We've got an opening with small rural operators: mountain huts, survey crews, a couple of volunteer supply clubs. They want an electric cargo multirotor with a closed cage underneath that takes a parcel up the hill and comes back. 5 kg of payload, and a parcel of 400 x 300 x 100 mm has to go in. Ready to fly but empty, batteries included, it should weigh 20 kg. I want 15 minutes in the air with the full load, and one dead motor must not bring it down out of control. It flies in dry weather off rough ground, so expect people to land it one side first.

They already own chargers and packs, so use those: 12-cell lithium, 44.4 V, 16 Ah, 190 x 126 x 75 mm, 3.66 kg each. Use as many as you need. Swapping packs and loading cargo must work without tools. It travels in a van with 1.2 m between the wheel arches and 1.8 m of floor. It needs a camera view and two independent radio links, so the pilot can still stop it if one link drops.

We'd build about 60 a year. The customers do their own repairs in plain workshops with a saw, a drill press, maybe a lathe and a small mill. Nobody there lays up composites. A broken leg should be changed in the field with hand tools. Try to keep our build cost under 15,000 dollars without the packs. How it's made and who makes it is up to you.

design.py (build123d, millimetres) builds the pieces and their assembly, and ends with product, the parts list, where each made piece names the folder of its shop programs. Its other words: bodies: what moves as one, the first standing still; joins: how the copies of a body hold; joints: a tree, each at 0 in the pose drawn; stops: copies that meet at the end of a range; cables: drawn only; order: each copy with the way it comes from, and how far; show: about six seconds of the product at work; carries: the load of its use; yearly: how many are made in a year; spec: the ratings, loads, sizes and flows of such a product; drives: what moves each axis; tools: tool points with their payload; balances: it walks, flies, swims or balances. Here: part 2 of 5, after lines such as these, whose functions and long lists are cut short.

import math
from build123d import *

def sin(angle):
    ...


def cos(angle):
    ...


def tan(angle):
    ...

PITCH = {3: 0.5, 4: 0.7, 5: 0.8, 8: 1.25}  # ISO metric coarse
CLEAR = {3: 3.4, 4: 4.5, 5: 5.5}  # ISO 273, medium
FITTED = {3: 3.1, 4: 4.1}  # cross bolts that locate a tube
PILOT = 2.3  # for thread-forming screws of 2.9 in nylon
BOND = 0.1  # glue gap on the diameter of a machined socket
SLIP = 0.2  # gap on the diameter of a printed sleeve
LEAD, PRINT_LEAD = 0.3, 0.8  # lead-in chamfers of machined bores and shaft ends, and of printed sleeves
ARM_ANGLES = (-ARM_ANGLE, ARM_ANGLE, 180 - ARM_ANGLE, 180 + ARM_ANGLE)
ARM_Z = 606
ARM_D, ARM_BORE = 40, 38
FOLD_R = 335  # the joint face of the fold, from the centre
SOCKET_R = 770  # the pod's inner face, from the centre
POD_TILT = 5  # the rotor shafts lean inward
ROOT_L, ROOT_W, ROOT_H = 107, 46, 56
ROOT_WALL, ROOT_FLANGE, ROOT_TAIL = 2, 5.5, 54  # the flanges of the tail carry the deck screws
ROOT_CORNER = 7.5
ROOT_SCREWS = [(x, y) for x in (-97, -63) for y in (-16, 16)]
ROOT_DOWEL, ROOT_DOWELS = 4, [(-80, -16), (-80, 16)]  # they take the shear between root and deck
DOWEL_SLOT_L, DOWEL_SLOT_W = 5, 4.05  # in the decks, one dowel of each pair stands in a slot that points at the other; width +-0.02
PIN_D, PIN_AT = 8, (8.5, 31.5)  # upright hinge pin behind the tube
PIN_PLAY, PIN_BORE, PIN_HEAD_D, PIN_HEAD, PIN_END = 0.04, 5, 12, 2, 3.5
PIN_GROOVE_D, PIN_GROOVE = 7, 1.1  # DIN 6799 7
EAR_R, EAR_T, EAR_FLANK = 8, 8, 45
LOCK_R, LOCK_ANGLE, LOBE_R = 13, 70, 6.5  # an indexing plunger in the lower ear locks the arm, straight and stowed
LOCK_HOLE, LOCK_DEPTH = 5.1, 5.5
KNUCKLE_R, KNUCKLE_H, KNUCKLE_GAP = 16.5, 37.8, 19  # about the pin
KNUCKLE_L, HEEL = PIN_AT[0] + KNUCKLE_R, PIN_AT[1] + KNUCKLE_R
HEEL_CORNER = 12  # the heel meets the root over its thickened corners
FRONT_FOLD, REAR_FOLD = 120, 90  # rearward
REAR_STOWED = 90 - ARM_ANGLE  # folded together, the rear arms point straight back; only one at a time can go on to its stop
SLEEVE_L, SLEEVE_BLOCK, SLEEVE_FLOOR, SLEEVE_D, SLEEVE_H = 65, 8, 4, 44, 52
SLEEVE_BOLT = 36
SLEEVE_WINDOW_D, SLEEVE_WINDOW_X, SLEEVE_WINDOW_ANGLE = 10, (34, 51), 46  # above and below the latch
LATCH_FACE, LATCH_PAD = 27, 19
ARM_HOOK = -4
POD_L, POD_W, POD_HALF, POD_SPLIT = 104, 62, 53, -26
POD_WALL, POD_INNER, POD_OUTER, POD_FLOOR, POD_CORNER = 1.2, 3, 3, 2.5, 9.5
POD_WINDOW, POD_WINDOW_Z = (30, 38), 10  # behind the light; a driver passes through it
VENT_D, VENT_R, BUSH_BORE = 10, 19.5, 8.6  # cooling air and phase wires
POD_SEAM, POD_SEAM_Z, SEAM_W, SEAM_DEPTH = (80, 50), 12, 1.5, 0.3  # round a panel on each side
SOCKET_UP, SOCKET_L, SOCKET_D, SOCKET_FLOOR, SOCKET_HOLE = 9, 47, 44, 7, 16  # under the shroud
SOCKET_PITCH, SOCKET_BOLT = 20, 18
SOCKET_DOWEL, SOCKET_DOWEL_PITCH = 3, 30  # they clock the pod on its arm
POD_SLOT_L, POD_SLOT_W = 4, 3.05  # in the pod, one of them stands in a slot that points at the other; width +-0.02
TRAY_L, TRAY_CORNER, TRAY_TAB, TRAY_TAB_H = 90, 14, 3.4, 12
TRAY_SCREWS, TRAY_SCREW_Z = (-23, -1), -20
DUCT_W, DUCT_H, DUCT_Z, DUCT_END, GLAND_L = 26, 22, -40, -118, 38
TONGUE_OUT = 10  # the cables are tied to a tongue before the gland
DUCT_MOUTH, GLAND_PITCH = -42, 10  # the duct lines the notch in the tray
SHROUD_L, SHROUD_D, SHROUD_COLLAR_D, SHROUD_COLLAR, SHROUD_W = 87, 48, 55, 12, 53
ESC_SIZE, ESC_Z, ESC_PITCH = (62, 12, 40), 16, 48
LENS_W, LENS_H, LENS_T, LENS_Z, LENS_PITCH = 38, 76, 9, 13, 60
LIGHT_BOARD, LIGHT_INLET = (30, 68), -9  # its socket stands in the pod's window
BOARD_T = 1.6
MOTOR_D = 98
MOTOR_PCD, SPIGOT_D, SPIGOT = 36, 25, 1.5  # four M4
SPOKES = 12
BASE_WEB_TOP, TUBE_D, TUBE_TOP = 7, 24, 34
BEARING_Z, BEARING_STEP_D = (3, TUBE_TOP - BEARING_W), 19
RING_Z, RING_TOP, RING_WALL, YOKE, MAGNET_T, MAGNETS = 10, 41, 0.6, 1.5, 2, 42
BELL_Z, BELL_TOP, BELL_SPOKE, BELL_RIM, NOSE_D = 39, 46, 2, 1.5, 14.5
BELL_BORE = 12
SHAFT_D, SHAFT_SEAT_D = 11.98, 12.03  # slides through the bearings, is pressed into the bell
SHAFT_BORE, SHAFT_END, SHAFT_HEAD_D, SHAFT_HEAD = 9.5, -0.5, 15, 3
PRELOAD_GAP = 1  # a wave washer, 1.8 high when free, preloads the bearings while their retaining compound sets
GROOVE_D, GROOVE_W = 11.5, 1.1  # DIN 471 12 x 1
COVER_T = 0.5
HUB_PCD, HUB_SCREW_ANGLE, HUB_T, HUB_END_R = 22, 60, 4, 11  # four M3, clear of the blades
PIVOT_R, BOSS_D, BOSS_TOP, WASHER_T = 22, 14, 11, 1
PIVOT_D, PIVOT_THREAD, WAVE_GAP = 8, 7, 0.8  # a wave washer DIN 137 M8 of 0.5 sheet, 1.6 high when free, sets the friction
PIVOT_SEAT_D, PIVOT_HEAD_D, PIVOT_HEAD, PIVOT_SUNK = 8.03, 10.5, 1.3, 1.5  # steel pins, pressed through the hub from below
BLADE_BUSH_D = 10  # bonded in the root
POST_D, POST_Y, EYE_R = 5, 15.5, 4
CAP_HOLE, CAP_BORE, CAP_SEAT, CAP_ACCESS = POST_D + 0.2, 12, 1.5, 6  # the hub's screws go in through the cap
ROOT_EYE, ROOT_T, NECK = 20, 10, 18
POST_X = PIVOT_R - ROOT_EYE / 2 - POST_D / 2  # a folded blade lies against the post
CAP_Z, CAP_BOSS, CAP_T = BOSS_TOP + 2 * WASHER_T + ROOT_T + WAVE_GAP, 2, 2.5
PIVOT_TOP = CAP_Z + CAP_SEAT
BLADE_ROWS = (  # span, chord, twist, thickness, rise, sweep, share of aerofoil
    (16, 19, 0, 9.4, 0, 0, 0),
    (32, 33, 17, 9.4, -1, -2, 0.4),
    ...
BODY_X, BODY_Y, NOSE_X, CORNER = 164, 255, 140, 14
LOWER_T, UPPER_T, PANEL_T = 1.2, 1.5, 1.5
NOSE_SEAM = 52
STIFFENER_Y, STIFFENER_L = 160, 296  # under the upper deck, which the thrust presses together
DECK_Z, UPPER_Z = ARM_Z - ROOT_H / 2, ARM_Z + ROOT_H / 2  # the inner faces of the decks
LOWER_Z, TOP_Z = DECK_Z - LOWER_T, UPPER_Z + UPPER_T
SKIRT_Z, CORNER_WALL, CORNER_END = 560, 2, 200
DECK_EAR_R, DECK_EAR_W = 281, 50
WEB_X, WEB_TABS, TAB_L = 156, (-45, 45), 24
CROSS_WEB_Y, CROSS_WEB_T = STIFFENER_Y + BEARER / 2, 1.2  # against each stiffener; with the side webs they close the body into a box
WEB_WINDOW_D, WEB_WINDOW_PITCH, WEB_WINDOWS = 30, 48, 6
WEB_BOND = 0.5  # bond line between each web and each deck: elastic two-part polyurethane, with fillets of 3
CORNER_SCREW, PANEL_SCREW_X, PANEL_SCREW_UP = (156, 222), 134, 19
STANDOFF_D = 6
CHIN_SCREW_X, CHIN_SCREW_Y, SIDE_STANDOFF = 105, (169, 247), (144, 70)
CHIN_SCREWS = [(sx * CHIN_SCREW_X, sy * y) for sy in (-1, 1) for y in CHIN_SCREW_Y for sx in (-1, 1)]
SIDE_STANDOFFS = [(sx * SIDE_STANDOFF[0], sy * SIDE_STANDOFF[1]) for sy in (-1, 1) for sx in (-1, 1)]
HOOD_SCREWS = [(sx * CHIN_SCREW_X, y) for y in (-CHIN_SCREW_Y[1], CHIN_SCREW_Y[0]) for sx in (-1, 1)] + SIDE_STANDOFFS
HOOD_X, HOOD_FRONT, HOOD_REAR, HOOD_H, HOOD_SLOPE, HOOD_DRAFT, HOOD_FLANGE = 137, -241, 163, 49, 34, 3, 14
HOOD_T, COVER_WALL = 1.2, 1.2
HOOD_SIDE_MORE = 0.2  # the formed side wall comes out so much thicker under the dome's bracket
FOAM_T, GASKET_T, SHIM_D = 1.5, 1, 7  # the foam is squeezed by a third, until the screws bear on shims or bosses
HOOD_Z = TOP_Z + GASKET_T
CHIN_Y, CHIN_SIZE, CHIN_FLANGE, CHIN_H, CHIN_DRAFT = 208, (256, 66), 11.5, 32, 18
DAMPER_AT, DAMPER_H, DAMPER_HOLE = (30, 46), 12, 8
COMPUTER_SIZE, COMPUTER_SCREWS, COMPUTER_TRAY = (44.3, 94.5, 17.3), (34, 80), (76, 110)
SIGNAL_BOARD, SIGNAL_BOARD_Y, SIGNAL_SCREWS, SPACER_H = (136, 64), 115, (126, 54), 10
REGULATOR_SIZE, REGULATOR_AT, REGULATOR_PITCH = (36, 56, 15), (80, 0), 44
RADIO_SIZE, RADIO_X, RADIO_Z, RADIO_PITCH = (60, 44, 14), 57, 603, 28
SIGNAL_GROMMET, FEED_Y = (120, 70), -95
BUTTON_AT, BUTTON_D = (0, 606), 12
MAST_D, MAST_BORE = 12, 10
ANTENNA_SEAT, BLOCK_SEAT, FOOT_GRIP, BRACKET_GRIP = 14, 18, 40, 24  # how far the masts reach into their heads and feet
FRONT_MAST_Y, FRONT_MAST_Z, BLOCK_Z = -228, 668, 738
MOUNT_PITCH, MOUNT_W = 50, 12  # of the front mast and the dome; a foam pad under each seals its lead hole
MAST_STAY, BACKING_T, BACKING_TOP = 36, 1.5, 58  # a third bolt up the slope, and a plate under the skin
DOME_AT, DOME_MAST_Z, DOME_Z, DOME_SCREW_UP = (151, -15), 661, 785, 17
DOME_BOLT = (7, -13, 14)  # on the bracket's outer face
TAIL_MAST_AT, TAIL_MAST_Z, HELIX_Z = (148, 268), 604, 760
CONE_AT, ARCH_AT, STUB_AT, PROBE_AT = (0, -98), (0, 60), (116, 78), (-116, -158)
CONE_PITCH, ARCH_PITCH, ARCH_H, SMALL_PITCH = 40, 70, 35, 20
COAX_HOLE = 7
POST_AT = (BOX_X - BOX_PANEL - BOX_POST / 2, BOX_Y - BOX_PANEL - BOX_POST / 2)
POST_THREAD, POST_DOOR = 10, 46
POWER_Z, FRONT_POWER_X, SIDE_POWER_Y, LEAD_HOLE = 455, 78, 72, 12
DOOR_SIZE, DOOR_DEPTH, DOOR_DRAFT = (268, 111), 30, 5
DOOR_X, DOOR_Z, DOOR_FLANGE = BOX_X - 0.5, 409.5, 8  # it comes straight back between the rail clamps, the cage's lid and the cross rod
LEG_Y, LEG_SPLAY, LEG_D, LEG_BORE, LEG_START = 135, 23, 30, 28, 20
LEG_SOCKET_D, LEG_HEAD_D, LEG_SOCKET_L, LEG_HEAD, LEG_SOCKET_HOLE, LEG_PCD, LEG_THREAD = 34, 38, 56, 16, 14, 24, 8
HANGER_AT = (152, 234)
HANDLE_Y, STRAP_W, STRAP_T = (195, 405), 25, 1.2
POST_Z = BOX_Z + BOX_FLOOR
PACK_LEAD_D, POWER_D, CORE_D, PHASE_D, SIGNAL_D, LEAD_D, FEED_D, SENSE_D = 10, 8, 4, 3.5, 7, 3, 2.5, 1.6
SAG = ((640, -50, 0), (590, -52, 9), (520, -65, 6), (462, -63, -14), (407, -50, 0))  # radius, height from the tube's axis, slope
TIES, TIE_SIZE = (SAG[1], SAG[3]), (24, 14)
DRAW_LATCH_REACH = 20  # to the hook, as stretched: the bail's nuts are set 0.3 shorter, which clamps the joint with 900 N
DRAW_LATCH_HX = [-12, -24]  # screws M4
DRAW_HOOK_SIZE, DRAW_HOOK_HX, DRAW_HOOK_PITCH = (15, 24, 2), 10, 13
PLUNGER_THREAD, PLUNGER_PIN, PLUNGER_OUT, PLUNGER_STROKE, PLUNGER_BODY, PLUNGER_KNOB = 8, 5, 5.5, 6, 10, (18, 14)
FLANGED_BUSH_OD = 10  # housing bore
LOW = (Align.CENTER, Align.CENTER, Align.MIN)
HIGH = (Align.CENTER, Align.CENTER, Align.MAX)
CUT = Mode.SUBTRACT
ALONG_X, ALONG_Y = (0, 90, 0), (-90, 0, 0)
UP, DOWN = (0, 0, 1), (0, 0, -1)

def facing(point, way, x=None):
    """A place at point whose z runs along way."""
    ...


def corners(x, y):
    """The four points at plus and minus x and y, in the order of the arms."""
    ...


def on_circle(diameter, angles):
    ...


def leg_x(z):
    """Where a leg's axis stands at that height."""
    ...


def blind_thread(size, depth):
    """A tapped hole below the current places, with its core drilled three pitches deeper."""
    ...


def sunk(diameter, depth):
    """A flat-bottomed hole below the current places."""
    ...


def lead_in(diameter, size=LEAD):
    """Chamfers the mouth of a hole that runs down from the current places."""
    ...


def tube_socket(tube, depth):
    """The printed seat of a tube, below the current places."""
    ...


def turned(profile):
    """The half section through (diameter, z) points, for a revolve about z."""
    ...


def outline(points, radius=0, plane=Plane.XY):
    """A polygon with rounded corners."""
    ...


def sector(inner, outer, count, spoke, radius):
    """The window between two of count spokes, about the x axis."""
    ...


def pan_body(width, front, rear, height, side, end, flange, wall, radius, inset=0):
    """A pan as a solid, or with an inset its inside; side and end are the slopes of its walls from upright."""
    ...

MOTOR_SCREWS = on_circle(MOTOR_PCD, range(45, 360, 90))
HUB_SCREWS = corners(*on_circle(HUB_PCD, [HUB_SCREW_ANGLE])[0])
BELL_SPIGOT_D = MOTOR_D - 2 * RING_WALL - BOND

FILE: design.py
BELL_OUTSIDE = [(NOSE_D, TUBE_TOP), (NOSE_D, BELL_Z), (BELL_SPIGOT_D - 2 * LEAD, BELL_Z), (BELL_SPIGOT_D, BELL_Z + LEAD), (BELL_SPIGOT_D, RING_TOP), (MOTOR_D, RING_TOP),
                (MOTOR_D, BELL_TOP)]


def make_motor_bell():
    """The spokes carry the magnet ring and pump the cooling air."""
    with BuildPart() as bell:
        revolve(turned(BELL_OUTSIDE + [(BELL_BORE, BELL_TOP), (BELL_BORE, TUBE_TOP)]), Axis.Z)
        with BuildSketch(Plane.XY.offset(BELL_Z)):
            with PolarLocations(0, SPOKES, 180 / SPOKES):
                add(sector(0, BELL_SPIGOT_D / 2 - BELL_RIM, SPOKES, BELL_SPOKE, 3.2))
        extrude(amount=BELL_TOP - BELL_Z, mode=CUT)
        with BuildSketch(Plane.XY.offset(RING_TOP + 1)):  # air outlets through the rim
            with PolarLocations(0, SPOKES, 180 / SPOKES):
                add(sector(0, MOTOR_D, SPOKES, BELL_SPOKE, 3.2))
        extrude(amount=BELL_TOP - RING_TOP, mode=CUT)
        with Locations(*[(x, y, BELL_TOP) for x, y in HUB_SCREWS]):
            Hole(3 / 2)
        with Locations((0, 0, BELL_TOP)):
            lead_in(BELL_BORE)
    return bell.part


GROOVE_Z = BEARING_Z[0] - PRELOAD_GAP - GROOVE_W
SHAFT_TOP = BELL_TOP + SHAFT_HEAD
SHAFT_STEP = TUBE_TOP + 1
SHAFT_OUTSIDE = [(SHAFT_D - 2 * LEAD, SHAFT_END), (SHAFT_D, SHAFT_END + LEAD), (SHAFT_D, SHAFT_STEP), (SHAFT_SEAT_D, SHAFT_STEP), (SHAFT_SEAT_D, BELL_TOP),
                 (SHAFT_HEAD_D - 0.04, BELL_TOP), (SHAFT_HEAD_D - 0.04, SHAFT_TOP)]


def make_motor_shaft():
    with BuildPart() as shaft:
        revolve(turned(SHAFT_OUTSIDE + [(SHAFT_BORE, SHAFT_TOP), (SHAFT_BORE, SHAFT_END)]), Axis.Z)
        with BuildSketch(Plane.XY.offset(GROOVE_Z)):
            Circle(SHAFT_D)
            Circle(GROOVE_D / 2, mode=CUT)
        extrude(amount=GROOVE_W, mode=CUT)
    return shaft.part


def make_cooling_cover():
    with BuildPart() as cover:
        Cylinder(MOTOR_D / 2, COVER_T, align=LOW)
        Hole((SHAFT_HEAD_D + 0.2) / 2)
        with Locations(*HUB_SCREWS):
            Hole(CLEAR[3] / 2)
    return cover.part


# Propeller
def hub_outline():
    with BuildSketch() as plan:
        with Locations((-PIVOT_R, 0), (PIVOT_R, 0)):
            Circle(HUB_END_R)
        with Locations(*corners(POST_X, POST_Y)):
            Circle(EYE_R)
        flank = math.degrees(math.atan2(POST_Y, POST_X - PIVOT_R) - math.acos((HUB_END_R - EYE_R) / math.hypot(POST_Y, POST_X - PIVOT_R)))
        rim = [(x + r * cos(a), y + r * sin(a)) for x, y, r, a in ((PIVOT_R, 0, HUB_END_R, flank), (POST_X, POST_Y, EYE_R, flank), (POST_X, POST_Y, EYE_R, 90))]
        half = rim + [(-x, y) for x, y in rim[::-1]]
        Polygon(*half, *[(-x, -y) for x, y in half], align=None)
    return plan.sketch


def make_propeller_hub():
    """Two bosses hold the pivot pins, and four posts stop the folded blades."""
    with BuildPart() as hub:
        extrude(hub_outline(), amount=HUB_T)
        with Locations((-PIVOT_R, 0), (PIVOT_R, 0)):
            Cylinder(BOSS_D / 2, BOSS_TOP, align=LOW)
            Hole(PIVOT_D / 2)
        with Locations(*[facing((x, 0, 0), DOWN) for x in (-PIVOT_R, PIVOT_R)]):
            sunk(PIVOT_HEAD_D + 0.5, PIVOT_SUNK)
            with Locations((0, 0, -PIVOT_SUNK)):
                lead_in(PIVOT_D)
        with Locations(*corners(POST_X, POST_Y)):
            Cylinder(POST_D / 2, CAP_Z + CAP_BOSS + CAP_T - 0.5, align=LOW)
        Hole(SHAFT_HEAD_D / 2)
        with Locations(facing((0, 0, 0), DOWN)):
            lead_in(SHAFT_HEAD_D)
        with Locations(*HUB_SCREWS):
            Hole(CLEAR[3] / 2)
    return hub.part


PIVOT_FOOT, PIVOT_STEP = PIVOT_SUNK - PIVOT_HEAD, BOSS_TOP - 0.5
PIVOT_OUTSIDE = [(PIVOT_D - PIN_PLAY - 2 * LEAD, PIVOT_TOP), (PIVOT_D - PIN_PLAY, PIVOT_TOP - LEAD), (PIVOT_D - PIN_PLAY, PIVOT_STEP), (PIVOT_SEAT_D, PIVOT_STEP),
                 (PIVOT_SEAT_D, PIVOT_SUNK), (PIVOT_HEAD_D, PIVOT_SUNK), (PIVOT_HEAD_D, PIVOT_FOOT)]


def make_pivot_pin():
    """Hardened and ground; the cap is screwed down solid on its end."""
    core = 4 - PITCH[4]
    with BuildPart() as pin:
        revolve(turned(PIVOT_OUTSIDE + [(core, PIVOT_FOOT), (core, PIVOT_TOP)]), Axis.Z)
        with Locations((0, 0, PIVOT_TOP)):
            sunk(4, PIVOT_THREAD)
    return pin.part


def make_hub_cap():
    with BuildPart() as cap:
        with BuildSketch(Plane.XY.offset(CAP_BOSS)):
            add(hub_outline())
        extrude(amount=CAP_T)
        with Locations((-PIVOT_R, 0), (PIVOT_R, 0)):
            Cylinder(BOSS_D / 2, CAP_BOSS, align=LOW)
            Hole(CLEAR[4] / 2)
        with Locations(*[facing((x, 0, 0), DOWN) for x in (-PIVOT_R, PIVOT_R)]):
            sunk(PIVOT_D, CAP_SEAT)
            lead_in(PIVOT_D)
        with Locations(*corners(POST_X, POST_Y)):
            Hole(CAP_HOLE / 2)
        with Locations(*HUB_SCREWS):
            Hole(CAP_ACCESS / 2)
        Hole(CAP_BORE / 2)
    return cap.part


def blade_section(span, chord, twist, thick, rise, sweep, foil):
    """A cambered section that blends from an ellipse to an aerofoil; it leads towards +y."""
    sides = []
    for side in (1, -1):
        points = []
        for step in range(9):
            x = (1 - cos(22.5 * step)) / 2
            half = (1 - foil) * math.sqrt(x * (1 - x)) + foil * 1.3 * math.sqrt(x) * (1 - x)
            u, v = (0.5 - x) * chord, side * half * thick + foil * 0.14 * chord * x * (1 - x)
            points.append((span, sweep + u * cos(twist) - v * sin(twist), rise + u * sin(twist) + v * cos(twist)))
        sides.append(Edge.make_spline(points, parameters=list(range(9))))
    return Face(Wire(sides))


def make_anticlockwise_blade():
    with BuildPart() as blade:
        loft([blade_section(*row) for row in BLADE_ROWS])
        with BuildSketch():
            Circle(ROOT_EYE / 2)
            Rectangle(NECK, ROOT_EYE, align=(Align.MIN, Align.CENTER))
            Circle((BLADE_BUSH_D + BOND) / 2, mode=CUT)
        extrude(amount=ROOT_T / 2, both=True)
    return blade.part


def make_clockwise_blade():
    with BuildPart() as blade:
        add(mirror(make_anticlockwise_blade(), Plane.XZ, mode=Mode.PRIVATE))
    return blade.part


# Pod
SOCKET_SCREWS = corners(SOCKET_PITCH / 2, SOCKET_PITCH / 2)
SOCKET_DOWELS = [(-SOCKET_DOWEL_PITCH / 2, 0), (SOCKET_DOWEL_PITCH / 2, 0)]
VENTS = on_circle(2 * VENT_R, range(0, 360, 90))
SPIGOT_HOLE = SPIGOT_D + 0.1
SOCKET_FACE = Rot(0, -POD_TILT, 0)
POD_IN_SOCKET = SOCKET_FACE * Pos(POD_L / 2, 0, -SOCKET_UP)


def cut_motor_seat():
    """Spigot hole, screw holes and vents of a motor, through the floor under the current place."""
    sunk(SPIGOT_HOLE, POD_FLOOR)
    lead_in(SPIGOT_HOLE)
    with Locations(*MOTOR_SCREWS):
        sunk(CLEAR[4], POD_FLOOR)
    with Locations(*VENTS):
        sunk(VENT_D, POD_FLOOR)


def make_pod():
    height = POD_HALF - POD_SPLIT
    with BuildPart() as pod:
        with BuildSketch(Plane.XY.offset(POD_SPLIT)):
            RectangleRounded(POD_L, POD_W, 7)
        extrude(amount=height)
        with BuildSketch(Plane.XY.offset(POD_SPLIT)):
            with Locations(((POD_INNER - POD_OUTER) / 2, 0)):
                RectangleRounded(POD_L - POD_INNER - POD_OUTER, POD_W - 2 * POD_WALL, POD_CORNER)
        extrude(amount=height - POD_FLOOR, mode=CUT)
        with Locations((0, 0, POD_HALF)):
            cut_motor_seat()
        with Locations(facing((-POD_L / 2, 0, SOCKET_UP), (-1, 0, 0), (0, 1, 0))):
            sunk(SOCKET_HOLE, POD_INNER)
            with Locations(*SOCKET_SCREWS):
                sunk(CLEAR[4], POD_INNER)
            with Locations(SOCKET_DOWELS[0]):
                sunk(SOCKET_DOWEL, POD_INNER)
        with BuildSketch(Plane.YZ.offset(-POD_L / 2)):
            with Locations((0, SOCKET_UP)), Locations(SOCKET_DOWELS[1]):
                SlotOverall(POD_SLOT_L, POD_SLOT_W)
        extrude(amount=POD_INNER, mode=CUT)
        with BuildSketch(Plane.YZ.offset(POD_L / 2)):
            with Locations((0, POD_WINDOW_Z)):
                RectangleRounded(*POD_WINDOW, 4)
            with Locations((0, LENS_Z - LENS_PITCH / 2), (0, LENS_Z + LENS_PITCH / 2)):
                Circle(3 / 2)
        extrude(amount=-POD_OUTER, mode=CUT)
        with BuildSketch(Plane.XZ):
            with Locations(*[(x, TRAY_SCREW_Z) for x in TRAY_SCREWS], (-ESC_PITCH / 2, ESC_Z), (ESC_PITCH / 2, ESC_Z)):
                Circle(CLEAR[3] / 2)
        extrude(amount=POD_W, both=True, mode=CUT)
        with BuildSketch(Plane.XZ.offset(POD_W / 2), Plane.XZ.offset(-POD_W / 2)):
            with Locations((0, POD_SEAM_Z)):
                RectangleRounded(*POD_SEAM, 3)
                RectangleRounded(POD_SEAM[0] - 2 * SEAM_W, POD_SEAM[1] - 2 * SEAM_W, 3 - SEAM_W, mode=CUT)
        extrude(amount=SEAM_DEPTH, both=True, mode=CUT)
    return pod.part


def make_pod_tray():
    """Carries the lower motor; the gaps that it leaves at the pod's ends let the cooling air in."""
    x, y, tab = TRAY_L / 2 - POD_WALL, POD_W / 2 - POD_WALL, POD_W / 2 - POD_WALL - 0.1
    first, last = TRAY_SCREWS[0] - 5, TRAY_SCREWS[1] + 5
    with BuildPart() as tray:
        with BuildSketch(Plane.XY.offset(-POD_HALF)):
            RectangleRounded(TRAY_L, POD_W, TRAY_CORNER)
        extrude(amount=POD_HALF + POD_SPLIT)
        with BuildSketch(Plane.XY.offset(POD_FLOOR - POD_HALF)) as room:
            half = [(x, y), (last + 12, y), (last + 2, tab - TRAY_TAB), (-x, tab - TRAY_TAB)]
            Polygon(*half, *[(u, -v) for u, v in half[::-1]], align=None)
            fillet(room.vertices().filter_by(lambda v: abs(v.X) > x - 1), TRAY_CORNER - POD_WALL)
            fillet(room.vertices().filter_by(lambda v: last < v.X < last + 13), 8)
        extrude(amount=POD_HALF, mode=CUT)
        with Locations(*[((first + last) / 2, side * (tab - TRAY_TAB / 2), POD_SPLIT) for side in (-1, 1)]):
            Box(last - first, TRAY_TAB, TRAY_TAB_H, align=LOW)
        with Locations(facing((0, 0, -POD_HALF), DOWN)):
            cut_motor_seat()
        with Locations((-TRAY_L / 2, 0, POD_FLOOR - POD_HALF)):
            Box(4 * POD_WALL, DUCT_W + 3 * SLIP, POD_HALF, align=LOW, mode=CUT)  # notch for the duct
        with BuildSketch(Plane.XZ):
            with Locations(*[(u, TRAY_SCREW_Z) for u in TRAY_SCREWS]):
                Circle(3 / 2)
        extrude(amount=POD_W, both=True, mode=CUT)
    return tray.part


def make_pod_socket():
    """Bonded on the tube; its slanted end sets the lean of the rotors."""
    with BuildPart() as socket:
        with Locations(Location((-SOCKET_L, 0, 0), ALONG_X)):
            Cylinder(SOCKET_D / 2, SOCKET_L + 3, align=LOW)
            Cylinder((ARM_D + BOND) / 2, SOCKET_L - SOCKET_FLOOR, align=LOW, mode=CUT)
            Hole(SOCKET_HOLE / 2)
        with Locations(facing((-SOCKET_L, 0, 0), (-1, 0, 0))):
            lead_in(ARM_D + BOND)
        split(bisect_by=Plane(SOCKET_FACE * Rot(*ALONG_X)), keep=Keep.BOTTOM)
        with Locations(SOCKET_FACE * facing((0, 0, 0), (1, 0, 0), (0, 1, 0))):
            with Locations(*SOCKET_SCREWS):
                sunk(4, SOCKET_FLOOR + 3)
            with Locations(*SOCKET_DOWELS):
                sunk(SOCKET_DOWEL, SOCKET_FLOOR + 3)
        with Locations(Location((-SOCKET_BOLT, 0, 0), ALONG_Y)):
            Hole(FITTED[4] / 2)
    return socket.part


GLAND_HOLES = [(-GLAND_PITCH / 2, DUCT_Z - 2, POWER_D), (GLAND_PITCH / 2, DUCT_Z - 2, POWER_D), (0, DUCT_Z + 16, SIGNAL_D)]
GLAND_LOW = GLAND_HOLES[0][1] - POWER_D / 2
GLAND_WIDTH, GLAND_HEIGHT = GLAND_PITCH + POWER_D, GLAND_HOLES[2][1] + SIGNAL_D / 2 - GLAND_LOW


def make_cable_shroud():
    """Sleeve over the socket with the cable gland and the duct into the pod's tray."""
    wall, duct, under = 1.4, DUCT_MOUTH - DUCT_END, DUCT_Z + 1 - DUCT_H / 2
    with BuildPart() as shroud:
        with Locations(Location((-SHROUD_L, 0, 0), ALONG_X)):
            Cylinder(SHROUD_D / 2, SHROUD_L + 3, align=LOW)
            Cylinder(SHROUD_COLLAR_D / 2, SHROUD_COLLAR, align=LOW)
            Box(9, SHROUD_W, SHROUD_L + 3, align=LOW)
            Box(SHROUD_W, 5, SHROUD_L + 3, align=LOW)
        split(bisect_by=Plane(SOCKET_FACE * Pos(-0.3, 0, 0) * Rot(*ALONG_X)), keep=Keep.BOTTOM)
        with Locations(POD_IN_SOCKET):
            with Locations((DUCT_END + duct / 2, 0, DUCT_Z + 1)):
                Box(duct, DUCT_W, DUCT_H)
            with Locations((DUCT_END + GLAND_L / 2, 0, DUCT_Z - DUCT_H / 2 - 2)):
                Box(GLAND_L, DUCT_W + 2, 52, align=LOW)
                with Locations((0, 0, wall)):
                    Box(GLAND_L - 2 * wall, DUCT_W + 2 - 2 * wall, 39, align=LOW, mode=CUT)
            with Locations((DUCT_END + duct / 2 + wall, 0, DUCT_Z + 1)):
                Box(duct, DUCT_W - 2 * wall, DUCT_H - 2 * wall, mode=CUT)
            with Locations((DUCT_END - TONGUE_OUT / 2, 0, GLAND_LOW + POWER_D + 0.1)):
                Box(TONGUE_OUT, GLAND_WIDTH, GLAND_HEIGHT - POWER_D - SIGNAL_D - 0.2, align=LOW)
            for y, z, d in GLAND_HOLES:
                with Locations(facing((DUCT_END, y, z), (-1, 0, 0))):
                    sunk(d + 1, wall)
        hook = [(-57, under + 1), (-59, under - 12), (-74, under - 23), (-77, under - 19), (-66, under - 10), (-68, under + 1)]
        extrude(outline(hook, 1, Plane(POD_IN_SOCKET * Rot(90, 0, 0))), amount=3, both=True)  # for a transport strap
        with Locations(facing((-SHROUD_L, 0, 0), (-1, 0, 0))):
            tube_socket(ARM_D + SLIP, wall)  # a lip centres it on the tube
        with Locations(Location((wall - SHROUD_L, 0, 0), ALONG_X)):
            Cylinder((SOCKET_D + 2 * SLIP) / 2, 2 * SHROUD_L, align=LOW, mode=CUT)
            Cylinder(SHROUD_COLLAR_D / 2 - wall, SHROUD_COLLAR - 2 * wall, align=LOW, mode=CUT)
        with Locations(*[Location((SHROUD_COLLAR / 2 - SHROUD_L, 0, 0), (angle, 0, 0)) for angle in (-55, 55)]):
            Cylinder(2, SHROUD_COLLAR_D + 1, mode=CUT)  # drain holes in the collar
        with Locations(Location((-SOCKET_BOLT, 0, 0), ALONG_Y)):
            Hole(CLEAR[4] / 2)
    return shroud.part


def make_motor_controller():
    """Potted, with a flat back on y = 0 and aluminium fins on the opposite face."""
    length, thick, height = ESC_SIZE
    with BuildPart() as controller:
        with BuildSketch(Plane.XZ):
            RectangleRounded(length, height, 3)
        extrude(amount=thick)
        with Locations((0, -thick, 0)), GridLocations(6, 0, 5, 1):
            Box(2.5, 4, height, mode=CUT)
        with Locations(*[facing((x, 0, 0), (0, 1, 0)) for x in (-ESC_PITCH / 2, ESC_PITCH / 2)]):
            sunk(3, 6)
    return controller.part


def make_light_board():
    with BuildPart() as board:
        with BuildSketch():
            RectangleRounded(*LIGHT_BOARD, 4)
            with GridLocations(0, LENS_PITCH, 1, 2):
                Circle(3.2 / 2, mode=CUT)
        extrude(amount=BOARD_T)
    return board.part


def make_lens():
    with BuildPart() as lens:
        with BuildSketch(Plane.XY.offset(GASKET_T)):
            RectangleRounded(LENS_W, LENS_H, 7)
        extrude(amount=LENS_T - GASKET_T)
        fillet(lens.edges().group_by(Axis.Z)[-1], 4)
        with BuildSketch():
            RectangleRounded(LENS_W - 5, LENS_H - 5, 4.5)
        extrude(amount=LENS_T - 2.5, mode=CUT)
        with Locations((0, 0, BOARD_T)), GridLocations(0, LENS_PITCH, 1, 2):
            Cylinder(3.5, LENS_T - BOARD_T, align=LOW)
            Hole(CLEAR[3] / 2)
    return lens.part


def make_lens_gasket():
    with BuildPart() as gasket:
        with BuildSketch():
            RectangleRounded(LENS_W, LENS_H, 7)
            RectangleRounded(LIGHT_BOARD[0] + 1, LIGHT_BOARD[1] + 1, 4.5, mode=CUT)
        extrude(amount=FOAM_T)
    return gasket.part


# Arm fold
CATCH_SCREWS = [(ARM_HOOK - DRAW_HOOK_HX, side * DRAW_HOOK_PITCH / 2) for side in (-1, 1)]

ARM_LATCH_X = ARM_HOOK + DRAW_LATCH_REACH
SLEEVE_WINDOWS = [Rot(side * SLEEVE_WINDOW_ANGLE, 0, 0) * facing((x, -LATCH_FACE, 0), (0, -1, 0)) for side in (-1, 1) for x in SLEEVE_WINDOW_X]


def lock_at(fold=0):
    """Where the plunger stands, as seen from a sleeve that is folded so far."""
    return (PIN_AT[0] + LOCK_R * cos(LOCK_ANGLE - fold), PIN_AT[1] + LOCK_R * sin(LOCK_ANGLE - fold))


def make_arm_root():
    """Hollow beam between the decks, with two hinge ears; the left arms take it upside down."""
    half, (pin_x, pin_y) = ROOT_W / 2, PIN_AT
    with BuildPart() as root:
        with BuildSketch() as plan:
            Polygon((-ROOT_L, half), (-ROOT_L, -half), (-LATCH_PAD - 10, -half), (-LATCH_PAD, -LATCH_FACE), (0, -LATCH_FACE), (0, half), align=None)
            fillet(plan.vertices().filter_by(lambda v: -LATCH_PAD - 11 < v.X < -1), 10)
        extrude(amount=ROOT_H / 2, both=True)
        with BuildSketch(Plane.XY.offset(ROOT_H / 2 - EAR_T), Plane.XY.offset(-ROOT_H / 2)) as ear:
            front = LOCK_ANGLE - math.degrees(math.acos((EAR_R - LOBE_R) / LOCK_R))
            *edge, tip = [(x + r * cos(a), y + r * sin(a)) for (x, y), r, a in ((PIN_AT, EAR_R, front), (lock_at(), LOBE_R, front), (lock_at(), LOBE_R, 90 + EAR_FLANK))]
            foot = (tip[0] - (tip[1] - half) / tan(EAR_FLANK), half)
            Polygon((foot[0] - 6, half - 1), (0, half - 1), (0, pin_y - EAR_R), (pin_x, pin_y - EAR_R), *edge, tip, foot, (foot[0] - 6, half), align=None)
            fillet(ear.vertices().filter_by(lambda v: abs(v.X - foot[0]) < 0.1), 10)
            with Locations(PIN_AT):
                Circle(EAR_R)
            with Locations(lock_at()):
                Circle(LOBE_R)
        extrude(amount=EAR_T)
        with BuildSketch(Plane.YZ) as pocket:
            Rectangle(ROOT_W - 2 * ROOT_WALL, ROOT_H - 2 * ROOT_WALL)
            fillet(pocket.vertices().group_by(Axis.X)[0], ROOT_CORNER)
            fillet(pocket.vertices().group_by(Axis.X)[-1], HEEL_CORNER)
        extrude(amount=ROOT_TAIL - ROOT_L, mode=CUT)
        with BuildSketch(Plane.YZ):
            RectangleRounded(ROOT_W - 2 * ROOT_WALL, ROOT_H - 2 * ROOT_FLANGE, ROOT_CORNER)
        extrude(amount=-ROOT_L, mode=CUT)
        with BuildSketch():  # window in the flanges, between the deck screws
            with Locations((-80, 0)):
                RectangleRounded(42, 21, 4)
            with Locations((-30, -3)):  # and in the top and bottom walls
                RectangleRounded(32, 20, 8)
        extrude(amount=ROOT_H, both=True, mode=CUT)
        with BuildSketch(Plane.XZ):  # windows in the side walls
            add(outline([(-102, -14), (-66, -14), (-102, 19)], 3.2))
            add(outline([(-59, -19), (-59, 14), (-95, 14)], 3.2))
            add(outline([(-52, -17), (-28, 0), (-52, 17)], 3.2))
        extrude(amount=ROOT_W, both=True, mode=CUT)
        with Locations(*ROOT_SCREWS):
            Hole(4 / 2)
        with Locations(*ROOT_DOWELS):
            Hole(ROOT_DOWEL / 2)
        with Locations(lock_at()):
            Hole(PLUNGER_THREAD / 2)
        with Locations(PIN_AT):
            Hole(PIN_D / 2)
        with Locations(*[facing((*PIN_AT, side * ROOT_H / 2), (0, 0, side)) for side in (-1, 1)]):
            lead_in(PIN_D)
        with Locations(*[facing((x, -LATCH_FACE, z), (0, -1, 0)) for x, z in CATCH_SCREWS]):
            sunk(4, LATCH_FACE / 2)
    return root.part


def sleeve_section(block, knuckle):
    """The ribbed tube, with the block at the joint face and with the knuckle where they reach."""
    half, top, r = ROOT_W / 2, ROOT_H / 2, SLEEVE_D / 2
    with BuildSketch(Plane.YZ) as section:
        if block:
            Polygon((-LATCH_FACE, -top), (half, -top), (half, top), (-LATCH_FACE, top), align=None)
            chamfer(section.vertices(), 11)
        else:
            Circle(r)
            for reach, flat, turn in ((SLEEVE_H / 2, 4, 90), (SLEEVE_H / 2, 4, -90), (LATCH_FACE, 6.5, 180)):
                lean = math.degrees(math.atan2(flat, reach) + math.acos(r / math.hypot(flat, reach)))
                with PolarLocations(0, 1, turn):
                    Polygon((0, 0), (r * cos(lean), -r * sin(lean)), (reach, -flat), (reach, flat), (r * cos(lean), r * sin(lean)), align=None)
        if knuckle:
            Rectangle(HEEL, KNUCKLE_H, align=(Align.MIN, Align.CENTER))
            fillet(section.vertices().filter_by(lambda v: 0 < v.X < half and abs(abs(v.Y) - KNUCKLE_H / 2) < 0.01), 7.5)
            with Locations((half + HEEL / 2, 0)):
                RectangleRounded(HEEL, KNUCKLE_GAP, 7.5, mode=CUT)
    return section.sketch


def fold_sleeve(fold, stowed):
    """Bonded on the tube, with a pad for the latch on one side, and on the other the knuckle, whose heel stops it at the angle fold."""
    (pin_x, pin_y), lean = PIN_AT, fold - 90
    root = (pin_x - pin_x * cos(lean), pin_y + pin_x * sin(lean))
    tip = (root[0] + (HEEL - root[1]) * tan(lean), HEEL)
    with BuildPart() as sleeve:
        extrude(sleeve_section(True, True), amount=SLEEVE_BLOCK, dir=(1, 0, 0))
        extrude(sleeve_section(False, True), amount=KNUCKLE_L, dir=(1, 0, 0))
        extrude(sleeve_section(False, False), amount=SLEEVE_L, dir=(1, 0, 0))
        with BuildSketch():
            with Locations(PIN_AT):
                Rectangle(2 * KNUCKLE_R, 2 * KNUCKLE_R, align=Align.MIN)
                Circle(KNUCKLE_R, mode=CUT)
            if lean:
                Polygon((-1, pin_y), PIN_AT, root, tip, (-1, HEEL), align=None)
                with Locations(PIN_AT):
                    Circle(pin_x, mode=CUT)
        extrude(amount=ROOT_H / 2, both=True, mode=CUT)
        with Locations(Location((SLEEVE_FLOOR, 0, 0), ALONG_X)):
            Cylinder((ARM_D + BOND) / 2, SLEEVE_L, align=LOW, mode=CUT)
            Hole((ARM_BORE - 1) / 2)
        with Locations(PIN_AT):
            Hole(FLANGED_BUSH_OD / 2)
        with Locations(*[facing((*PIN_AT, side * KNUCKLE_H / 2), (0, 0, side)) for side in (-1, 1)]):
            lead_in(FLANGED_BUSH_OD)
        with Locations(*[facing((*lock_at(angle), side * KNUCKLE_H / 2), (0, 0, side)) for angle in (0, stowed) for side in (-1, 1)]):
            sunk(LOCK_HOLE, LOCK_DEPTH)
        with Locations(Location((SLEEVE_L, 0, 0), ALONG_X)):
            lead_in(ARM_D + BOND)
        with Locations((SLEEVE_BOLT, 0)):
            Hole(FITTED[4] / 2)
        with Locations(*[facing((ARM_LATCH_X - x, -LATCH_FACE, 0), (0, -1, 0)) for x in DRAW_LATCH_HX]):
            sunk(4, LATCH_FACE / 2)
        with Locations(*SLEEVE_WINDOWS):
            sunk(SLEEVE_WINDOW_D, LATCH_FACE / 2)
    return sleeve.part


def make_front_fold_sleeve():
    return fold_sleeve(FRONT_FOLD, FRONT_FOLD)


def make_rear_fold_sleeve():
    return fold_sleeve(REAR_FOLD, REAR_STOWED)


PIN_OUTSIDE = [(PIN_D - 1, -ROOT_H - PIN_END), (PIN_D - PIN_PLAY, 0.5 - ROOT_H - PIN_END), (PIN_D - PIN_PLAY, 0), (PIN_HEAD_D, 0), (PIN_HEAD_D, PIN_HEAD)]
PIN_GROOVE_Z = -ROOT_H - PIN_GROOVE


def make_hinge_pin():
    with BuildPart() as pin:
        revolve(turned(PIN_OUTSIDE + [(PIN_BORE, PIN_HEAD), (PIN_BORE, PIN_OUTSIDE[0][1])]), Axis.Z)
        with BuildSketch(Plane.XY.offset(PIN_GROOVE_Z)):
            Circle(PIN_D)
            Circle(PIN_GROOVE_D / 2, mode=CUT)
        extrude(amount=PIN_GROOVE, mode=CUT)
    return pin.part


ARM_TUBE_R = FOLD_R + SLEEVE_FLOOR
ARM_TUBE_L = SOCKET_R - SOCKET_FLOOR - ARM_TUBE_R


def make_arm_tube():
    """Cut to length and drilled in one jig, so that the cross bolts clock the pod while the glue sets."""
    with BuildPart() as tube:
        Cylinder(ARM_D / 2, ARM_TUBE_L, rotation=ALONG_X, align=LOW)
        Cylinder(ARM_BORE / 2, ARM_TUBE_L, rotation=ALONG_X, align=LOW, mode=CUT)
        with Locations((SLEEVE_BOLT - SLEEVE_FLOOR, 0, 0), Location((SOCKET_R - SOCKET_BOLT - ARM_TUBE_R, 0, 0), ALONG_Y)):
            Hole(FITTED[4] / 2)
    return tube.part


def make_cable_tie():
    with BuildPart() as tie:
        with BuildSketch(Plane.YZ):
            SlotOverall(TIE_SIZE[0] + 2.8, TIE_SIZE[1] + 2.8, rotation=90)
            SlotOverall(*TIE_SIZE, rotation=90, mode=CUT)
        extrude(amount=5, both=True)
        with Locations((0, 0, -TIE_SIZE[0] / 2 - 0.2)):
            Box(10, 8, 4.5, align=HIGH)
    return tie.part


def make_cable_hanger():
    """A strap round the arm's tube that holds the cables up, clear of the lower rotor."""
    low, small = SAG[-1][1] - (TIE_SIZE[0] - TIE_SIZE[1]) / 2, TIE_SIZE[1] / 2
    lean = math.degrees(math.asin((ARM_D / 2 - small) / -low))
    with BuildPart() as hanger:
        with BuildSketch(Plane.YZ):
            for more, mode in ((STRAP_T, Mode.ADD), (0, CUT)):
                flank = [((r + more) * cos(lean), z - (r + more) * sin(lean)) for r, z in ((small, low), (ARM_D / 2, 0))]
                Polygon(*flank, *[(-y, z) for y, z in flank[::-1]], align=None, mode=mode)
                Circle(ARM_D / 2 + more, mode=mode)
                with Locations((0, low)):
                    Circle(small + more, mode=mode)
        extrude(amount=5, both=True)
    return hanger.part


# Body
ARM_TURNS = [Rot(0, 0, angle) for angle in ARM_ANGLES]
DECK_SCREWS, DECK_DOWELS = [[tuple((turn * Pos(FOLD_R + x, y)).position)[:2] for turn in ARM_TURNS for x, y in holes] for holes in (ROOT_SCREWS, ROOT_DOWELS)]
DOWEL_HOLES, DOWEL_SLOTS = [[turn * Pos(FOLD_R + x, (-1) ** k * y) for k, turn in enumerate(ARM_TURNS)] for x, y in ROOT_DOWELS]
LEG_SCREWS = on_circle(LEG_PCD, range(45, 360, 90))
LEG_TOPS = corners(leg_x(LOWER_Z), LEG_Y)


def deck_outline(inset):
    """The body's plan with an ear, four screw holes, a dowel hole and a dowel slot for each arm root."""
    x, y, cut = BODY_X - inset, BODY_Y - max(inset, PANEL_T), CORNER - inset / 2
    with BuildSketch() as plan:
        Rectangle(2 * x, 2 * y)
        chamfer(plan.vertices(), cut)
        with Locations(*ARM_TURNS):
            Rectangle(DECK_EAR_R, DECK_EAR_W, align=(Align.MIN, Align.CENTER))
        fillet(plan.vertices(), 4)
        with Locations(*DECK_SCREWS):
            Circle(CLEAR[4] / 2, mode=CUT)
        with Locations(*DOWEL_HOLES):
            Circle(ROOT_DOWEL / 2, mode=CUT)
        with Locations(*DOWEL_SLOTS):
            SlotOverall(DOWEL_SLOT_L, DOWEL_SLOT_W, rotation=90, mode=CUT)
        with Locations(*CHIN_SCREWS, *SIDE_STANDOFFS, *corners(*CORNER_SCREW)):
            Circle(CLEAR[3] / 2, mode=CUT)
        with Locations(*[(side * (WEB_X + PANEL_T / 2), v) for side in (-1, 1) for v in WEB_TABS]):
            SlotOverall(TAB_L + 2, PANEL_T + 0.2, rotation=90, mode=CUT)
        with Locations(*[(u, end * (CROSS_WEB_Y + CROSS_WEB_T / 2)) for end in (-1, 1) for u in WEB_TABS]):
            SlotOverall(TAB_L + 2, CROSS_WEB_T + 0.3, mode=CUT)
    return plan.sketch


SIGNAL_SPACERS = [(x, SIGNAL_BOARD_Y + y) for x, y in corners(SIGNAL_SCREWS[0] / 2, SIGNAL_SCREWS[1] / 2)]
REGULATOR_SCREWS = [(side * REGULATOR_AT[0], REGULATOR_AT[1] + y) for side in (1, -1) for y in (-REGULATOR_PITCH / 2, REGULATOR_PITCH / 2)]
DECK_GROMMETS = corners(*SIGNAL_GROMMET) + [(0, FEED_Y)]


def make_lower_deck():
    with BuildPart() as deck:
        with BuildSketch():
            add(deck_outline(CORNER_WALL + 0.2))
            with GridLocations(0, 2 * CHIN_Y, 1, 2):
                RectangleRounded(CHIN_SIZE[0] - 16, CHIN_SIZE[1] - 8, 10, mode=CUT)
            with Locations(*LEG_TOPS), Locations(*LEG_SCREWS):
                Circle(CLEAR[4] / 2, mode=CUT)
            with Locations(*SIGNAL_SPACERS, *REGULATOR_SCREWS, *corners(*HANGER_AT)):
                Circle(CLEAR[3] / 2, mode=CUT)
            with Locations(*corners(*DAMPER_AT)):
                Circle(DAMPER_HOLE / 2, mode=CUT)
            with Locations(*DECK_GROMMETS):
                Circle(LEAD_HOLE / 2, mode=CUT)
        extrude(amount=LOWER_T)
    return deck.part


def make_upper_deck():
    with BuildPart() as deck:
        with BuildSketch():
            add(deck_outline(0))
            RectangleRounded(2 * HOOD_X - 14, 2 * HOOD_REAR - 16, 20, mode=CUT)
            with Locations((0, -CHIN_Y)):
                RectangleRounded(CHIN_SIZE[0] - 16, CHIN_SIZE[1] - 8, 10, mode=CUT)
        extrude(amount=UPPER_T)
    return deck.part


def web_outline(length, deck):
    """A web is bonded between the decks; tabs in their slots locate it."""
    height = ROOT_H - 2 * WEB_BOND
    with BuildSketch() as web:
        Rectangle(length, height)
        with Locations(*[(x, 0) for x in WEB_TABS]):
            Rectangle(TAB_L, ROOT_H + 2 * deck - 0.4)
            with GridLocations(TAB_L + 3.4, height, 2, 2):
                Circle(1.7, mode=CUT)
    return web.sketch


def make_side_web():
    with BuildPart() as web:
        extrude(web_outline(2 * CORNER_END - 0.4, UPPER_T), amount=PANEL_T)
    return web.part


def make_cross_web():
    """Takes the shear between the decks when the aircraft rolls; the leads to nose and tail pass its windows."""
    with BuildPart() as web:
        with BuildSketch():
            add(web_outline(STIFFENER_L, LOWER_T))
            with GridLocations(WEB_WINDOW_PITCH, 0, WEB_WINDOWS, 1):
                Circle(WEB_WINDOW_D / 2, mode=CUT)
        extrude(amount=CROSS_WEB_T)
    return web.part


PANEL_SCREWS = corners(PANEL_SCREW_X, PANEL_SCREW_UP)


def end_panel():
    """The outline of nose and tail, about the height of the arms."""
    with BuildSketch() as panel:
        with Locations((0, (SKIRT_Z + TOP_Z) / 2 - ARM_Z)):
            Rectangle(2 * NOSE_X, TOP_Z - SKIRT_Z)
        with Locations(*PANEL_SCREWS):
            Circle(CLEAR[3] / 2, mode=CUT)
    return panel.sketch


RADIO_SCREWS = [(x, RADIO_Z - ARM_Z + y) for x, y in corners(RADIO_X, RADIO_PITCH / 2)]
TAIL_COAX = (-112, -21)


def make_nose_panel():
    with BuildPart() as panel:
        with BuildSketch():
            add(end_panel())
            with Locations(*RADIO_SCREWS):
                Circle(CLEAR[3] / 2, mode=CUT)
            with Locations((14, -5)):
                SlotOverall(22, 4, mode=CUT)  # breather for the barometer
        extrude(amount=PANEL_T)
        with Locations((NOSE_SEAM, 0, PANEL_T)):
            Box(SEAM_W, 4 * ROOT_H, SEAM_DEPTH, align=HIGH, mode=CUT)
    return panel.part


def make_tail_panel():
    with BuildPart() as panel:
        with BuildSketch():
            add(end_panel())
            with Locations((BUTTON_AT[0], BUTTON_AT[1] - ARM_Z)):
                Circle((BUTTON_D + 0.2) / 2, mode=CUT)
            with Locations(TAIL_COAX):
                Circle(COAX_HOLE / 2, mode=CUT)
        extrude(amount=PANEL_T)
    return panel.part


CORNER_FACE_SCREWS = [facing((BODY_X - CORNER / 2, BODY_Y - CORNER / 2, z), (1, 1, 0)) for z in (-PANEL_SCREW_UP, PANEL_SCREW_UP)]


def make_right_corner_post():
    """As it stands at the rear right, about the body's centre at the height of the arms."""
    w, lean = CORNER_WALL, CORNER_WALL * tan(22.5)
    outer = [(BODY_X, CORNER_END), (BODY_X, BODY_Y - CORNER), (BODY_X - CORNER, BODY_Y), (NOSE_X + 0.2, BODY_Y)]
    inner = [(NOSE_X + 0.2, BODY_Y - w), (BODY_X - CORNER - lean, BODY_Y - w), (BODY_X - w, BODY_Y - CORNER - lean), (BODY_X - w, CORNER_END)]
    with BuildPart() as post:
        extrude(outline(outer + inner, plane=Plane.XY.offset(SKIRT_Z - ARM_Z)), amount=UPPER_Z - SKIRT_Z, dir=UP)
        with BuildSketch():
            with Locations(CORNER_SCREW):
                Circle(4)
                Rectangle(BODY_X - 1 - CORNER_SCREW[0], 3, align=(Align.MIN, Align.CENTER))
            with Locations((WEB_X - 1, CORNER_END)):
                Rectangle(BODY_X - WEB_X, w, align=Align.MIN)
            with Locations((PANEL_SCREW_X - 5, BODY_Y - PANEL_T)):
                Rectangle(16, w + 0.5, align=(Align.MIN, Align.MAX))
        extrude(amount=ROOT_H / 2, both=True)
        with Locations(*[facing((PANEL_SCREW_X, BODY_Y - PANEL_T, z), (0, 1, 0)) for z in (-PANEL_SCREW_UP, PANEL_SCREW_UP)], *CORNER_FACE_SCREWS):
            Cylinder(4, 10, align=HIGH)
            sunk(PILOT, 10)
        with Locations(*[facing((*CORNER_SCREW, side * ROOT_H / 2), (0, 0, side)) for side in (-1, 1)]):
            sunk(PILOT, 10)
    return post.part


def make_left_corner_post():
    with BuildPart() as post:
        add(mirror(make_right_corner_post(), Plane.YZ, mode=Mode.PRIVATE))
    return post.part


STANDOFF_THREAD = 9


def make_standoff():
    with BuildPart() as standoff:
        Cylinder(STANDOFF_D / 2, ROOT_H, align=LOW)
        with Locations(facing((0, 0, 0), DOWN), (0, 0, ROOT_H)):
            blind_thread(3, STANDOFF_THREAD)
    return standoff.part


HOOD_SLOPE_AT = facing((0, FRONT_MAST_Y, HOOD_T + (FRONT_MAST_Y - HOOD_FRONT) * tan(HOOD_SLOPE)), (0, -sin(HOOD_SLOPE), cos(HOOD_SLOPE)), (1, 0, 0))
HOOD_SIDE_AT = facing((HOOD_X - DOME_SCREW_UP * tan(HOOD_DRAFT), DOME_AT[1], HOOD_T + DOME_SCREW_UP), (cos(HOOD_DRAFT), 0, sin(HOOD_DRAFT)), (0, 1, 0))
ROOF_MOUNTS = ((CONE_AT, CONE_PITCH), (ARCH_AT, ARCH_PITCH), (STUB_AT, SMALL_PITCH), (PROBE_AT, SMALL_PITCH))
HOOD_MOUNTS = [(Pos(x, y, HOOD_H), pitch) for (x, y), pitch in ROOF_MOUNTS] + [(HOOD_SLOPE_AT, MOUNT_PITCH), (HOOD_SIDE_AT, MOUNT_PITCH)]
HOOD_HOLES = [(Pos(x, y, HOOD_T), CLEAR[3]) for x, y in HOOD_SCREWS] + [
    (place * Pos(x, 0, 0), d) for place, pitch in HOOD_MOUNTS for x, d in ((-pitch / 2, CLEAR[3]), (0, COAX_HOLE), (pitch / 2, CLEAR[3]))] + [
    (HOOD_SLOPE_AT * Pos(0, MAST_STAY, 0), CLEAR[3])]
MAST_BOLTS = [(-MOUNT_PITCH / 2, 0), (MOUNT_PITCH / 2, 0), (0, MAST_STAY)]
HOOD_FORM = (2 * HOOD_X, HOOD_FRONT, HOOD_REAR, HOOD_H, HOOD_DRAFT, 90 - HOOD_SLOPE, (HOOD_FLANGE, HOOD_FLANGE), HOOD_T, 4)
CHIN_FORM = (CHIN_SIZE[0], -CHIN_SIZE[1] / 2, CHIN_SIZE[1] / 2, CHIN_H, CHIN_DRAFT, CHIN_DRAFT, (CHIN_FLANGE, CHIN_FLANGE), COVER_WALL, 5)
DOOR_FORM = (DOOR_SIZE[0], -DOOR_SIZE[1] / 2, DOOR_SIZE[1] / 2, DOOR_DEPTH, DOOR_DRAFT, DOOR_DRAFT, (DOOR_X - DOOR_SIZE[0] / 2, DOOR_FLANGE), COVER_WALL, 4)
CHIN_HOLES = [(Pos(x, y, COVER_WALL), CLEAR[3]) for x, y in corners(CHIN_SCREW_X, CHIN_SCREW_Y[1] - CHIN_Y)]
DOOR_SCREW_Y = POST_Z + POST_DOOR - DOOR_Z
DOOR_HOLES = [(Pos(side * POST_AT[0], DOOR_SCREW_Y, COVER_WALL), CLEAR[4]) for side in (-1, 1)]


def formed_cover(form, holes):
    width, front, rear, _, _, _, flange, wall, _ = form
    with BuildPart() as cover:
        with Locations((0, (front + rear) / 2, 0)):
            Box(width + 2 * flange[0], rear - front + 2 * flange[1], wall, align=LOW)
        add(pan_body(*form))
        add(pan_body(*form, inset=wall), mode=CUT)
        split(bisect_by=Plane.XY)
        for diameter in {d for _, d in holes}:
            with Locations(*[place for place, d in holes if d == diameter]):
                Cylinder(diameter / 2, 3 * wall, mode=CUT)
    return cover.part


def make_hood():
    return formed_cover(HOOD_FORM, HOOD_HOLES)


def make_chin():
    return formed_cover(CHIN_FORM, CHIN_HOLES)


def make_battery_door():
    return formed_cover(DOOR_FORM, DOOR_HOLES)


def make_hood_gasket():
    with BuildPart() as gasket:
        with BuildSketch():
            with Locations((0, (HOOD_FRONT + HOOD_REAR) / 2)):
                Rectangle(2 * (HOOD_X + HOOD_FLANGE), HOOD_REAR - HOOD_FRONT + 2 * HOOD_FLANGE)
                RectangleRounded(2 * HOOD_X, HOOD_REAR - HOOD_FRONT, 4, mode=CUT)
            with Locations(*HOOD_SCREWS):
                Circle((SHIM_D + SLIP) / 2, mode=CUT)
        extrude(amount=FOAM_T)
    return gasket.part


def make_mount_pad():
    with BuildPart() as pad:
        with BuildSketch():
            SlotCenterToCenter(MOUNT_PITCH, MOUNT_W)
            RectangleRounded(30, 22, 3)
            Circle(COAX_HOLE / 2, mode=CUT)
            with GridLocations(MOUNT_PITCH, 0, 2, 1):
                Circle((SHIM_D + SLIP) / 2, mode=CUT)
        extrude(amount=FOAM_T)
    return pad.part


# Avionics
def make_computer_tray():
    with BuildPart() as tray:
        with BuildSketch():
            RectangleRounded(*COMPUTER_TRAY, 8)
            RectangleRounded(24, 60, 6, mode=CUT)
            with Locations(*corners(*DAMPER_AT)):
                Circle(DAMPER_HOLE / 2, mode=CUT)
            with GridLocations(*COMPUTER_SCREWS, 2, 2):
                Circle(CLEAR[3] / 2, mode=CUT)
        extrude(amount=PANEL_T)
    return tray.part


def make_damper():
    """Hollow silicone ball with a neck for each plate."""
    top = DAMPER_H + PANEL_T
    with BuildPart() as damper:
        revolve(turned([(5, -LOWER_T - 1.5), (11, -LOWER_T - 1.5), (11, -LOWER_T), (DAMPER_HOLE, -LOWER_T), (DAMPER_HOLE, 0), (11, 0), (15, 4), (15, DAMPER_H - 4),
                        (11, DAMPER_H), (DAMPER_HOLE, DAMPER_H),
                        (DAMPER_HOLE, top), (11, top), (11, top + 1.5), (5, top + 1.5), (5, DAMPER_H - 1), (11, DAMPER_H - 4), (11, 4), (5, 1)]), Axis.Z)
    return damper.part


def add_case(size, screws):
    """A cased unit on z = 0, with tapped holes in its underside."""
    with BuildSketch() as plan:
        RectangleRounded(size[0], size[1], 3)
    extrude(plan.sketch, amount=size[2])
    with Locations(*[facing((x, y, 0), DOWN) for x, y in screws]):
        sunk(3, 6)


COMPUTER_HOLES = corners(COMPUTER_SCREWS[0] / 2, COMPUTER_SCREWS[1] / 2)
REGULATOR_HOLES = [(0, -REGULATOR_PITCH / 2), (0, REGULATOR_PITCH / 2)]
RADIO_HOLES = [(0, -RADIO_PITCH / 2), (0, RADIO_PITCH / 2)]


def make_flight_computer():
    with BuildPart() as computer:
        add_case(COMPUTER_SIZE, COMPUTER_HOLES)
        with Locations((0, 0, COMPUTER_SIZE[2])):
            Box(38, 38, 20, align=LOW)  # the three inertial units
            with GridLocations(13, 66, 3, 2):
                Box(10, 5, 6, mode=CUT)  # sockets
    return computer.part


def make_regulator():
    with BuildPart() as regulator:
        add_case(REGULATOR_SIZE, REGULATOR_HOLES)
        with Locations((0, 0, REGULATOR_SIZE[2])), GridLocations(6, 0, 5, 1):
            Box(3, REGULATOR_SIZE[1], 6, mode=CUT)
    return regulator.part


def make_radio():
    with BuildPart() as radio:
        add_case(RADIO_SIZE, RADIO_HOLES)
    return radio.part


def make_signal_board():
    with BuildPart() as board:
        with BuildSketch():
            RectangleRounded(*SIGNAL_BOARD, 3)
            with GridLocations(*SIGNAL_SCREWS, 2, 2):
                Circle(3.2 / 2, mode=CUT)
        extrude(amount=BOARD_T)
    return board.part


# Antennas
def make_front_mast_foot():
    """Stands on the hood's front slope; its origin is the mast's axis at the level of the hood's flange."""
    slope = Pos(0, -FRONT_MAST_Y, 0) * HOOD_SLOPE_AT * Pos(0, 0, GASKET_T)
    seat = FRONT_MAST_Z - HOOD_Z
    with BuildPart() as foot:
        Box(30, 22, 25, align=LOW)
        with Locations((0, 0, 25)):
            Box(22, 16, 18, align=LOW)
        Cylinder(9, seat + FOOT_GRIP, align=LOW)
        split(bisect_by=Plane(slope))
        with BuildSketch(Plane(slope)):
            SlotCenterToCenter(MOUNT_PITCH, MOUNT_W)
            with Locations((0, MAST_STAY / 2)):
                SlotCenterToCenter(MAST_STAY, MOUNT_W, rotation=90)
        extrude(amount=4)
        extrude(outline([(6, 0), (MAST_STAY - 5, 0), (MAST_STAY - 5, 4), (22, 22)], plane=Plane(slope * facing((0, 0, 0), (1, 0, 0), (0, 1, 0)))), amount=2, both=True)
        with Locations(slope), Locations(*MAST_BOLTS):
            Cylinder(SHIM_D / 2, GASKET_T, align=HIGH)
            Cylinder(CLEAR[3] / 2, 8, mode=CUT)
        with Locations((0, 0, seat + FOOT_GRIP)):
            tube_socket(MAST_D, FOOT_GRIP)
            Hole((MAST_BORE - 2) / 2)
    return foot.part


def make_mast_backing():
    """Spreads the mast's moment under the hood's skin, up to the edge of its roof."""
    half = MOUNT_PITCH / 2 + 8
    with BuildPart() as plate:
        with BuildSketch():
            add(outline([(-half, -7), (half, -7), (half, 8), (12, BACKING_TOP), (-12, BACKING_TOP), (-half, 8)], 4))
            Circle(COAX_HOLE / 2 + 1, mode=CUT)
            with Locations(*MAST_BOLTS):
                Circle(CLEAR[3] / 2, mode=CUT)
        extrude(amount=BACKING_T)
    return plate.part


def make_block_receiver():
    with BuildPart() as receiver:
        with BuildSketch(Plane.XY.offset(28)):
            RectangleRounded(58, 58, 14)
        extrude(amount=46)
        fillet(receiver.edges().group_by(Axis.Z)[-1] + receiver.edges().group_by(Axis.Z)[0], 9)
        with BuildSketch(Plane.XY.offset(60)):  # seam of the lid
            RectangleRounded(60, 60, 14)
            RectangleRounded(57, 57, 13.5, mode=CUT)
        extrude(amount=0.8, mode=CUT)
        with BuildSketch(Plane.XZ.offset(29)):  # window of the status light
            with Locations((0, 49)):
                RectangleRounded(28, 16, 4)
        extrude(amount=-0.6, mode=CUT)
        revolve(turned([(0, 0), (18, 0), (24, 10), (24, 20), (38, 28), (0, 28)]), Axis.Z)
        Cylinder((MAST_D + BOND) / 2, BLOCK_SEAT, align=LOW, mode=CUT)
    return receiver.part


def make_dome_bracket():
    """On the hood's side wall; its origin is the mast's axis at the level of the hood's flange."""
    side = Pos(-DOME_AT[0], -DOME_AT[1], 0) * HOOD_SIDE_AT * Pos(0, 0, GASKET_T)
    seat, boss = DOME_MAST_Z - HOOD_Z, GASKET_T - HOOD_SIDE_MORE
    with BuildPart() as bracket:
        with BuildSketch(Plane.XY.offset(HOOD_T)):
            with Locations((-7, 0)):
                RectangleRounded(28, MOUNT_PITCH + 16, 6)
        extrude(amount=30)
        fillet(bracket.edges().group_by(Axis.Z)[-1], 3)
        with Locations((0, 0, HOOD_T)):
            Cylinder(9, seat + BRACKET_GRIP - HOOD_T, align=LOW)
        split(bisect_by=Plane(side))
        with Locations((0, 0, seat + BRACKET_GRIP)):
            tube_socket(MAST_D, BRACKET_GRIP)
        with Locations((-10, 0, HOOD_T + DOME_SCREW_UP - 3)):
            Box(28, 8, 2 * (seat - HOOD_T - DOME_SCREW_UP + 3), mode=CUT)  # the lead turns into the hood
        with Locations((-10, -12.5, HOOD_T), (-10, 12.5, HOOD_T)):
            Box(28, 13, 26, align=LOW, mode=CUT)
        with Locations(side * Pos(0, 0, -boss) * Rot(180, 0, 0)), GridLocations(MOUNT_PITCH, 0, 2, 1):
            Cylinder(SHIM_D / 2, boss, align=HIGH)
            sunk(PILOT, 10)
        with Locations(facing(DOME_BOLT, (1, 0, 0))):
            Cylinder(3.5, 10, align=HIGH)
            sunk(PILOT, 10)
    return bracket.part


def make_dome_antenna():
    with BuildPart() as dome:
        with BuildSketch(Plane.XZ):
            with BuildLine():
                Polyline((0, 42), (0, 0), (13, 0))
                RadiusArc((13, 0), (30, 15), 18)
                Polyline((30, 15), (42, 17), (43, 22))
                Spline((43, 22), (33, 37), (14, 42), tangents=((0, 1), (-1, 0)))
                Line((14, 42), (0, 42))
            make_face()
        revolve(axis=Axis.Z)
        Cylinder((MAST_D + BOND) / 2, ANTENNA_SEAT, align=LOW, mode=CUT)
    return dome.part


def make_tail_bracket():
    """Under the tail panel's right screws; its origin is the mast's foot."""
    x, y = PANEL_SCREW_X - TAIL_MAST_AT[0], BODY_Y - TAIL_MAST_AT[1]
    with BuildPart() as bracket:
        with Locations((x + 7, y + 1, ARM_Z - TAIL_MAST_Z)):
            Box(26, 2, 2 * PANEL_SCREW_UP + 12)
        with Locations((0, 0, -3)):
            Cylinder(8.5, BRACKET_GRIP + 3, align=LOW)
            with Locations((0, y / 2 + 0.5, 0)):
                Box(9, -y - 1, BRACKET_GRIP + 3, align=LOW)
        with Locations((0, 0, BRACKET_GRIP)):
            tube_socket(MAST_D, BRACKET_GRIP)
        sunk(MAST_BORE - 2, 3)
        with Locations(*[facing((x, y + 2, ARM_Z - TAIL_MAST_Z + z), (0, 1, 0)) for z in (-PANEL_SCREW_UP, PANEL_SCREW_UP)]):
            sunk(CLEAR[3], 2)
    return bracket.part


def make_helix_antenna():
    with BuildPart() as antenna:
        revolve(turned([(0, 0), (20, 0), (37, 14), (37, 60), (36, 61), (36, 82), (0, 82)]), Axis.Z)
        fillet(antenna.edges().group_by(Axis.Z)[-1], 5)
        Cylinder((MAST_D + BOND) / 2, ANTENNA_SEAT, align=LOW, mode=CUT)
    return antenna.part


def foot_holes(pitch):
    return [(-pitch / 2, 0), (pitch / 2, 0)]
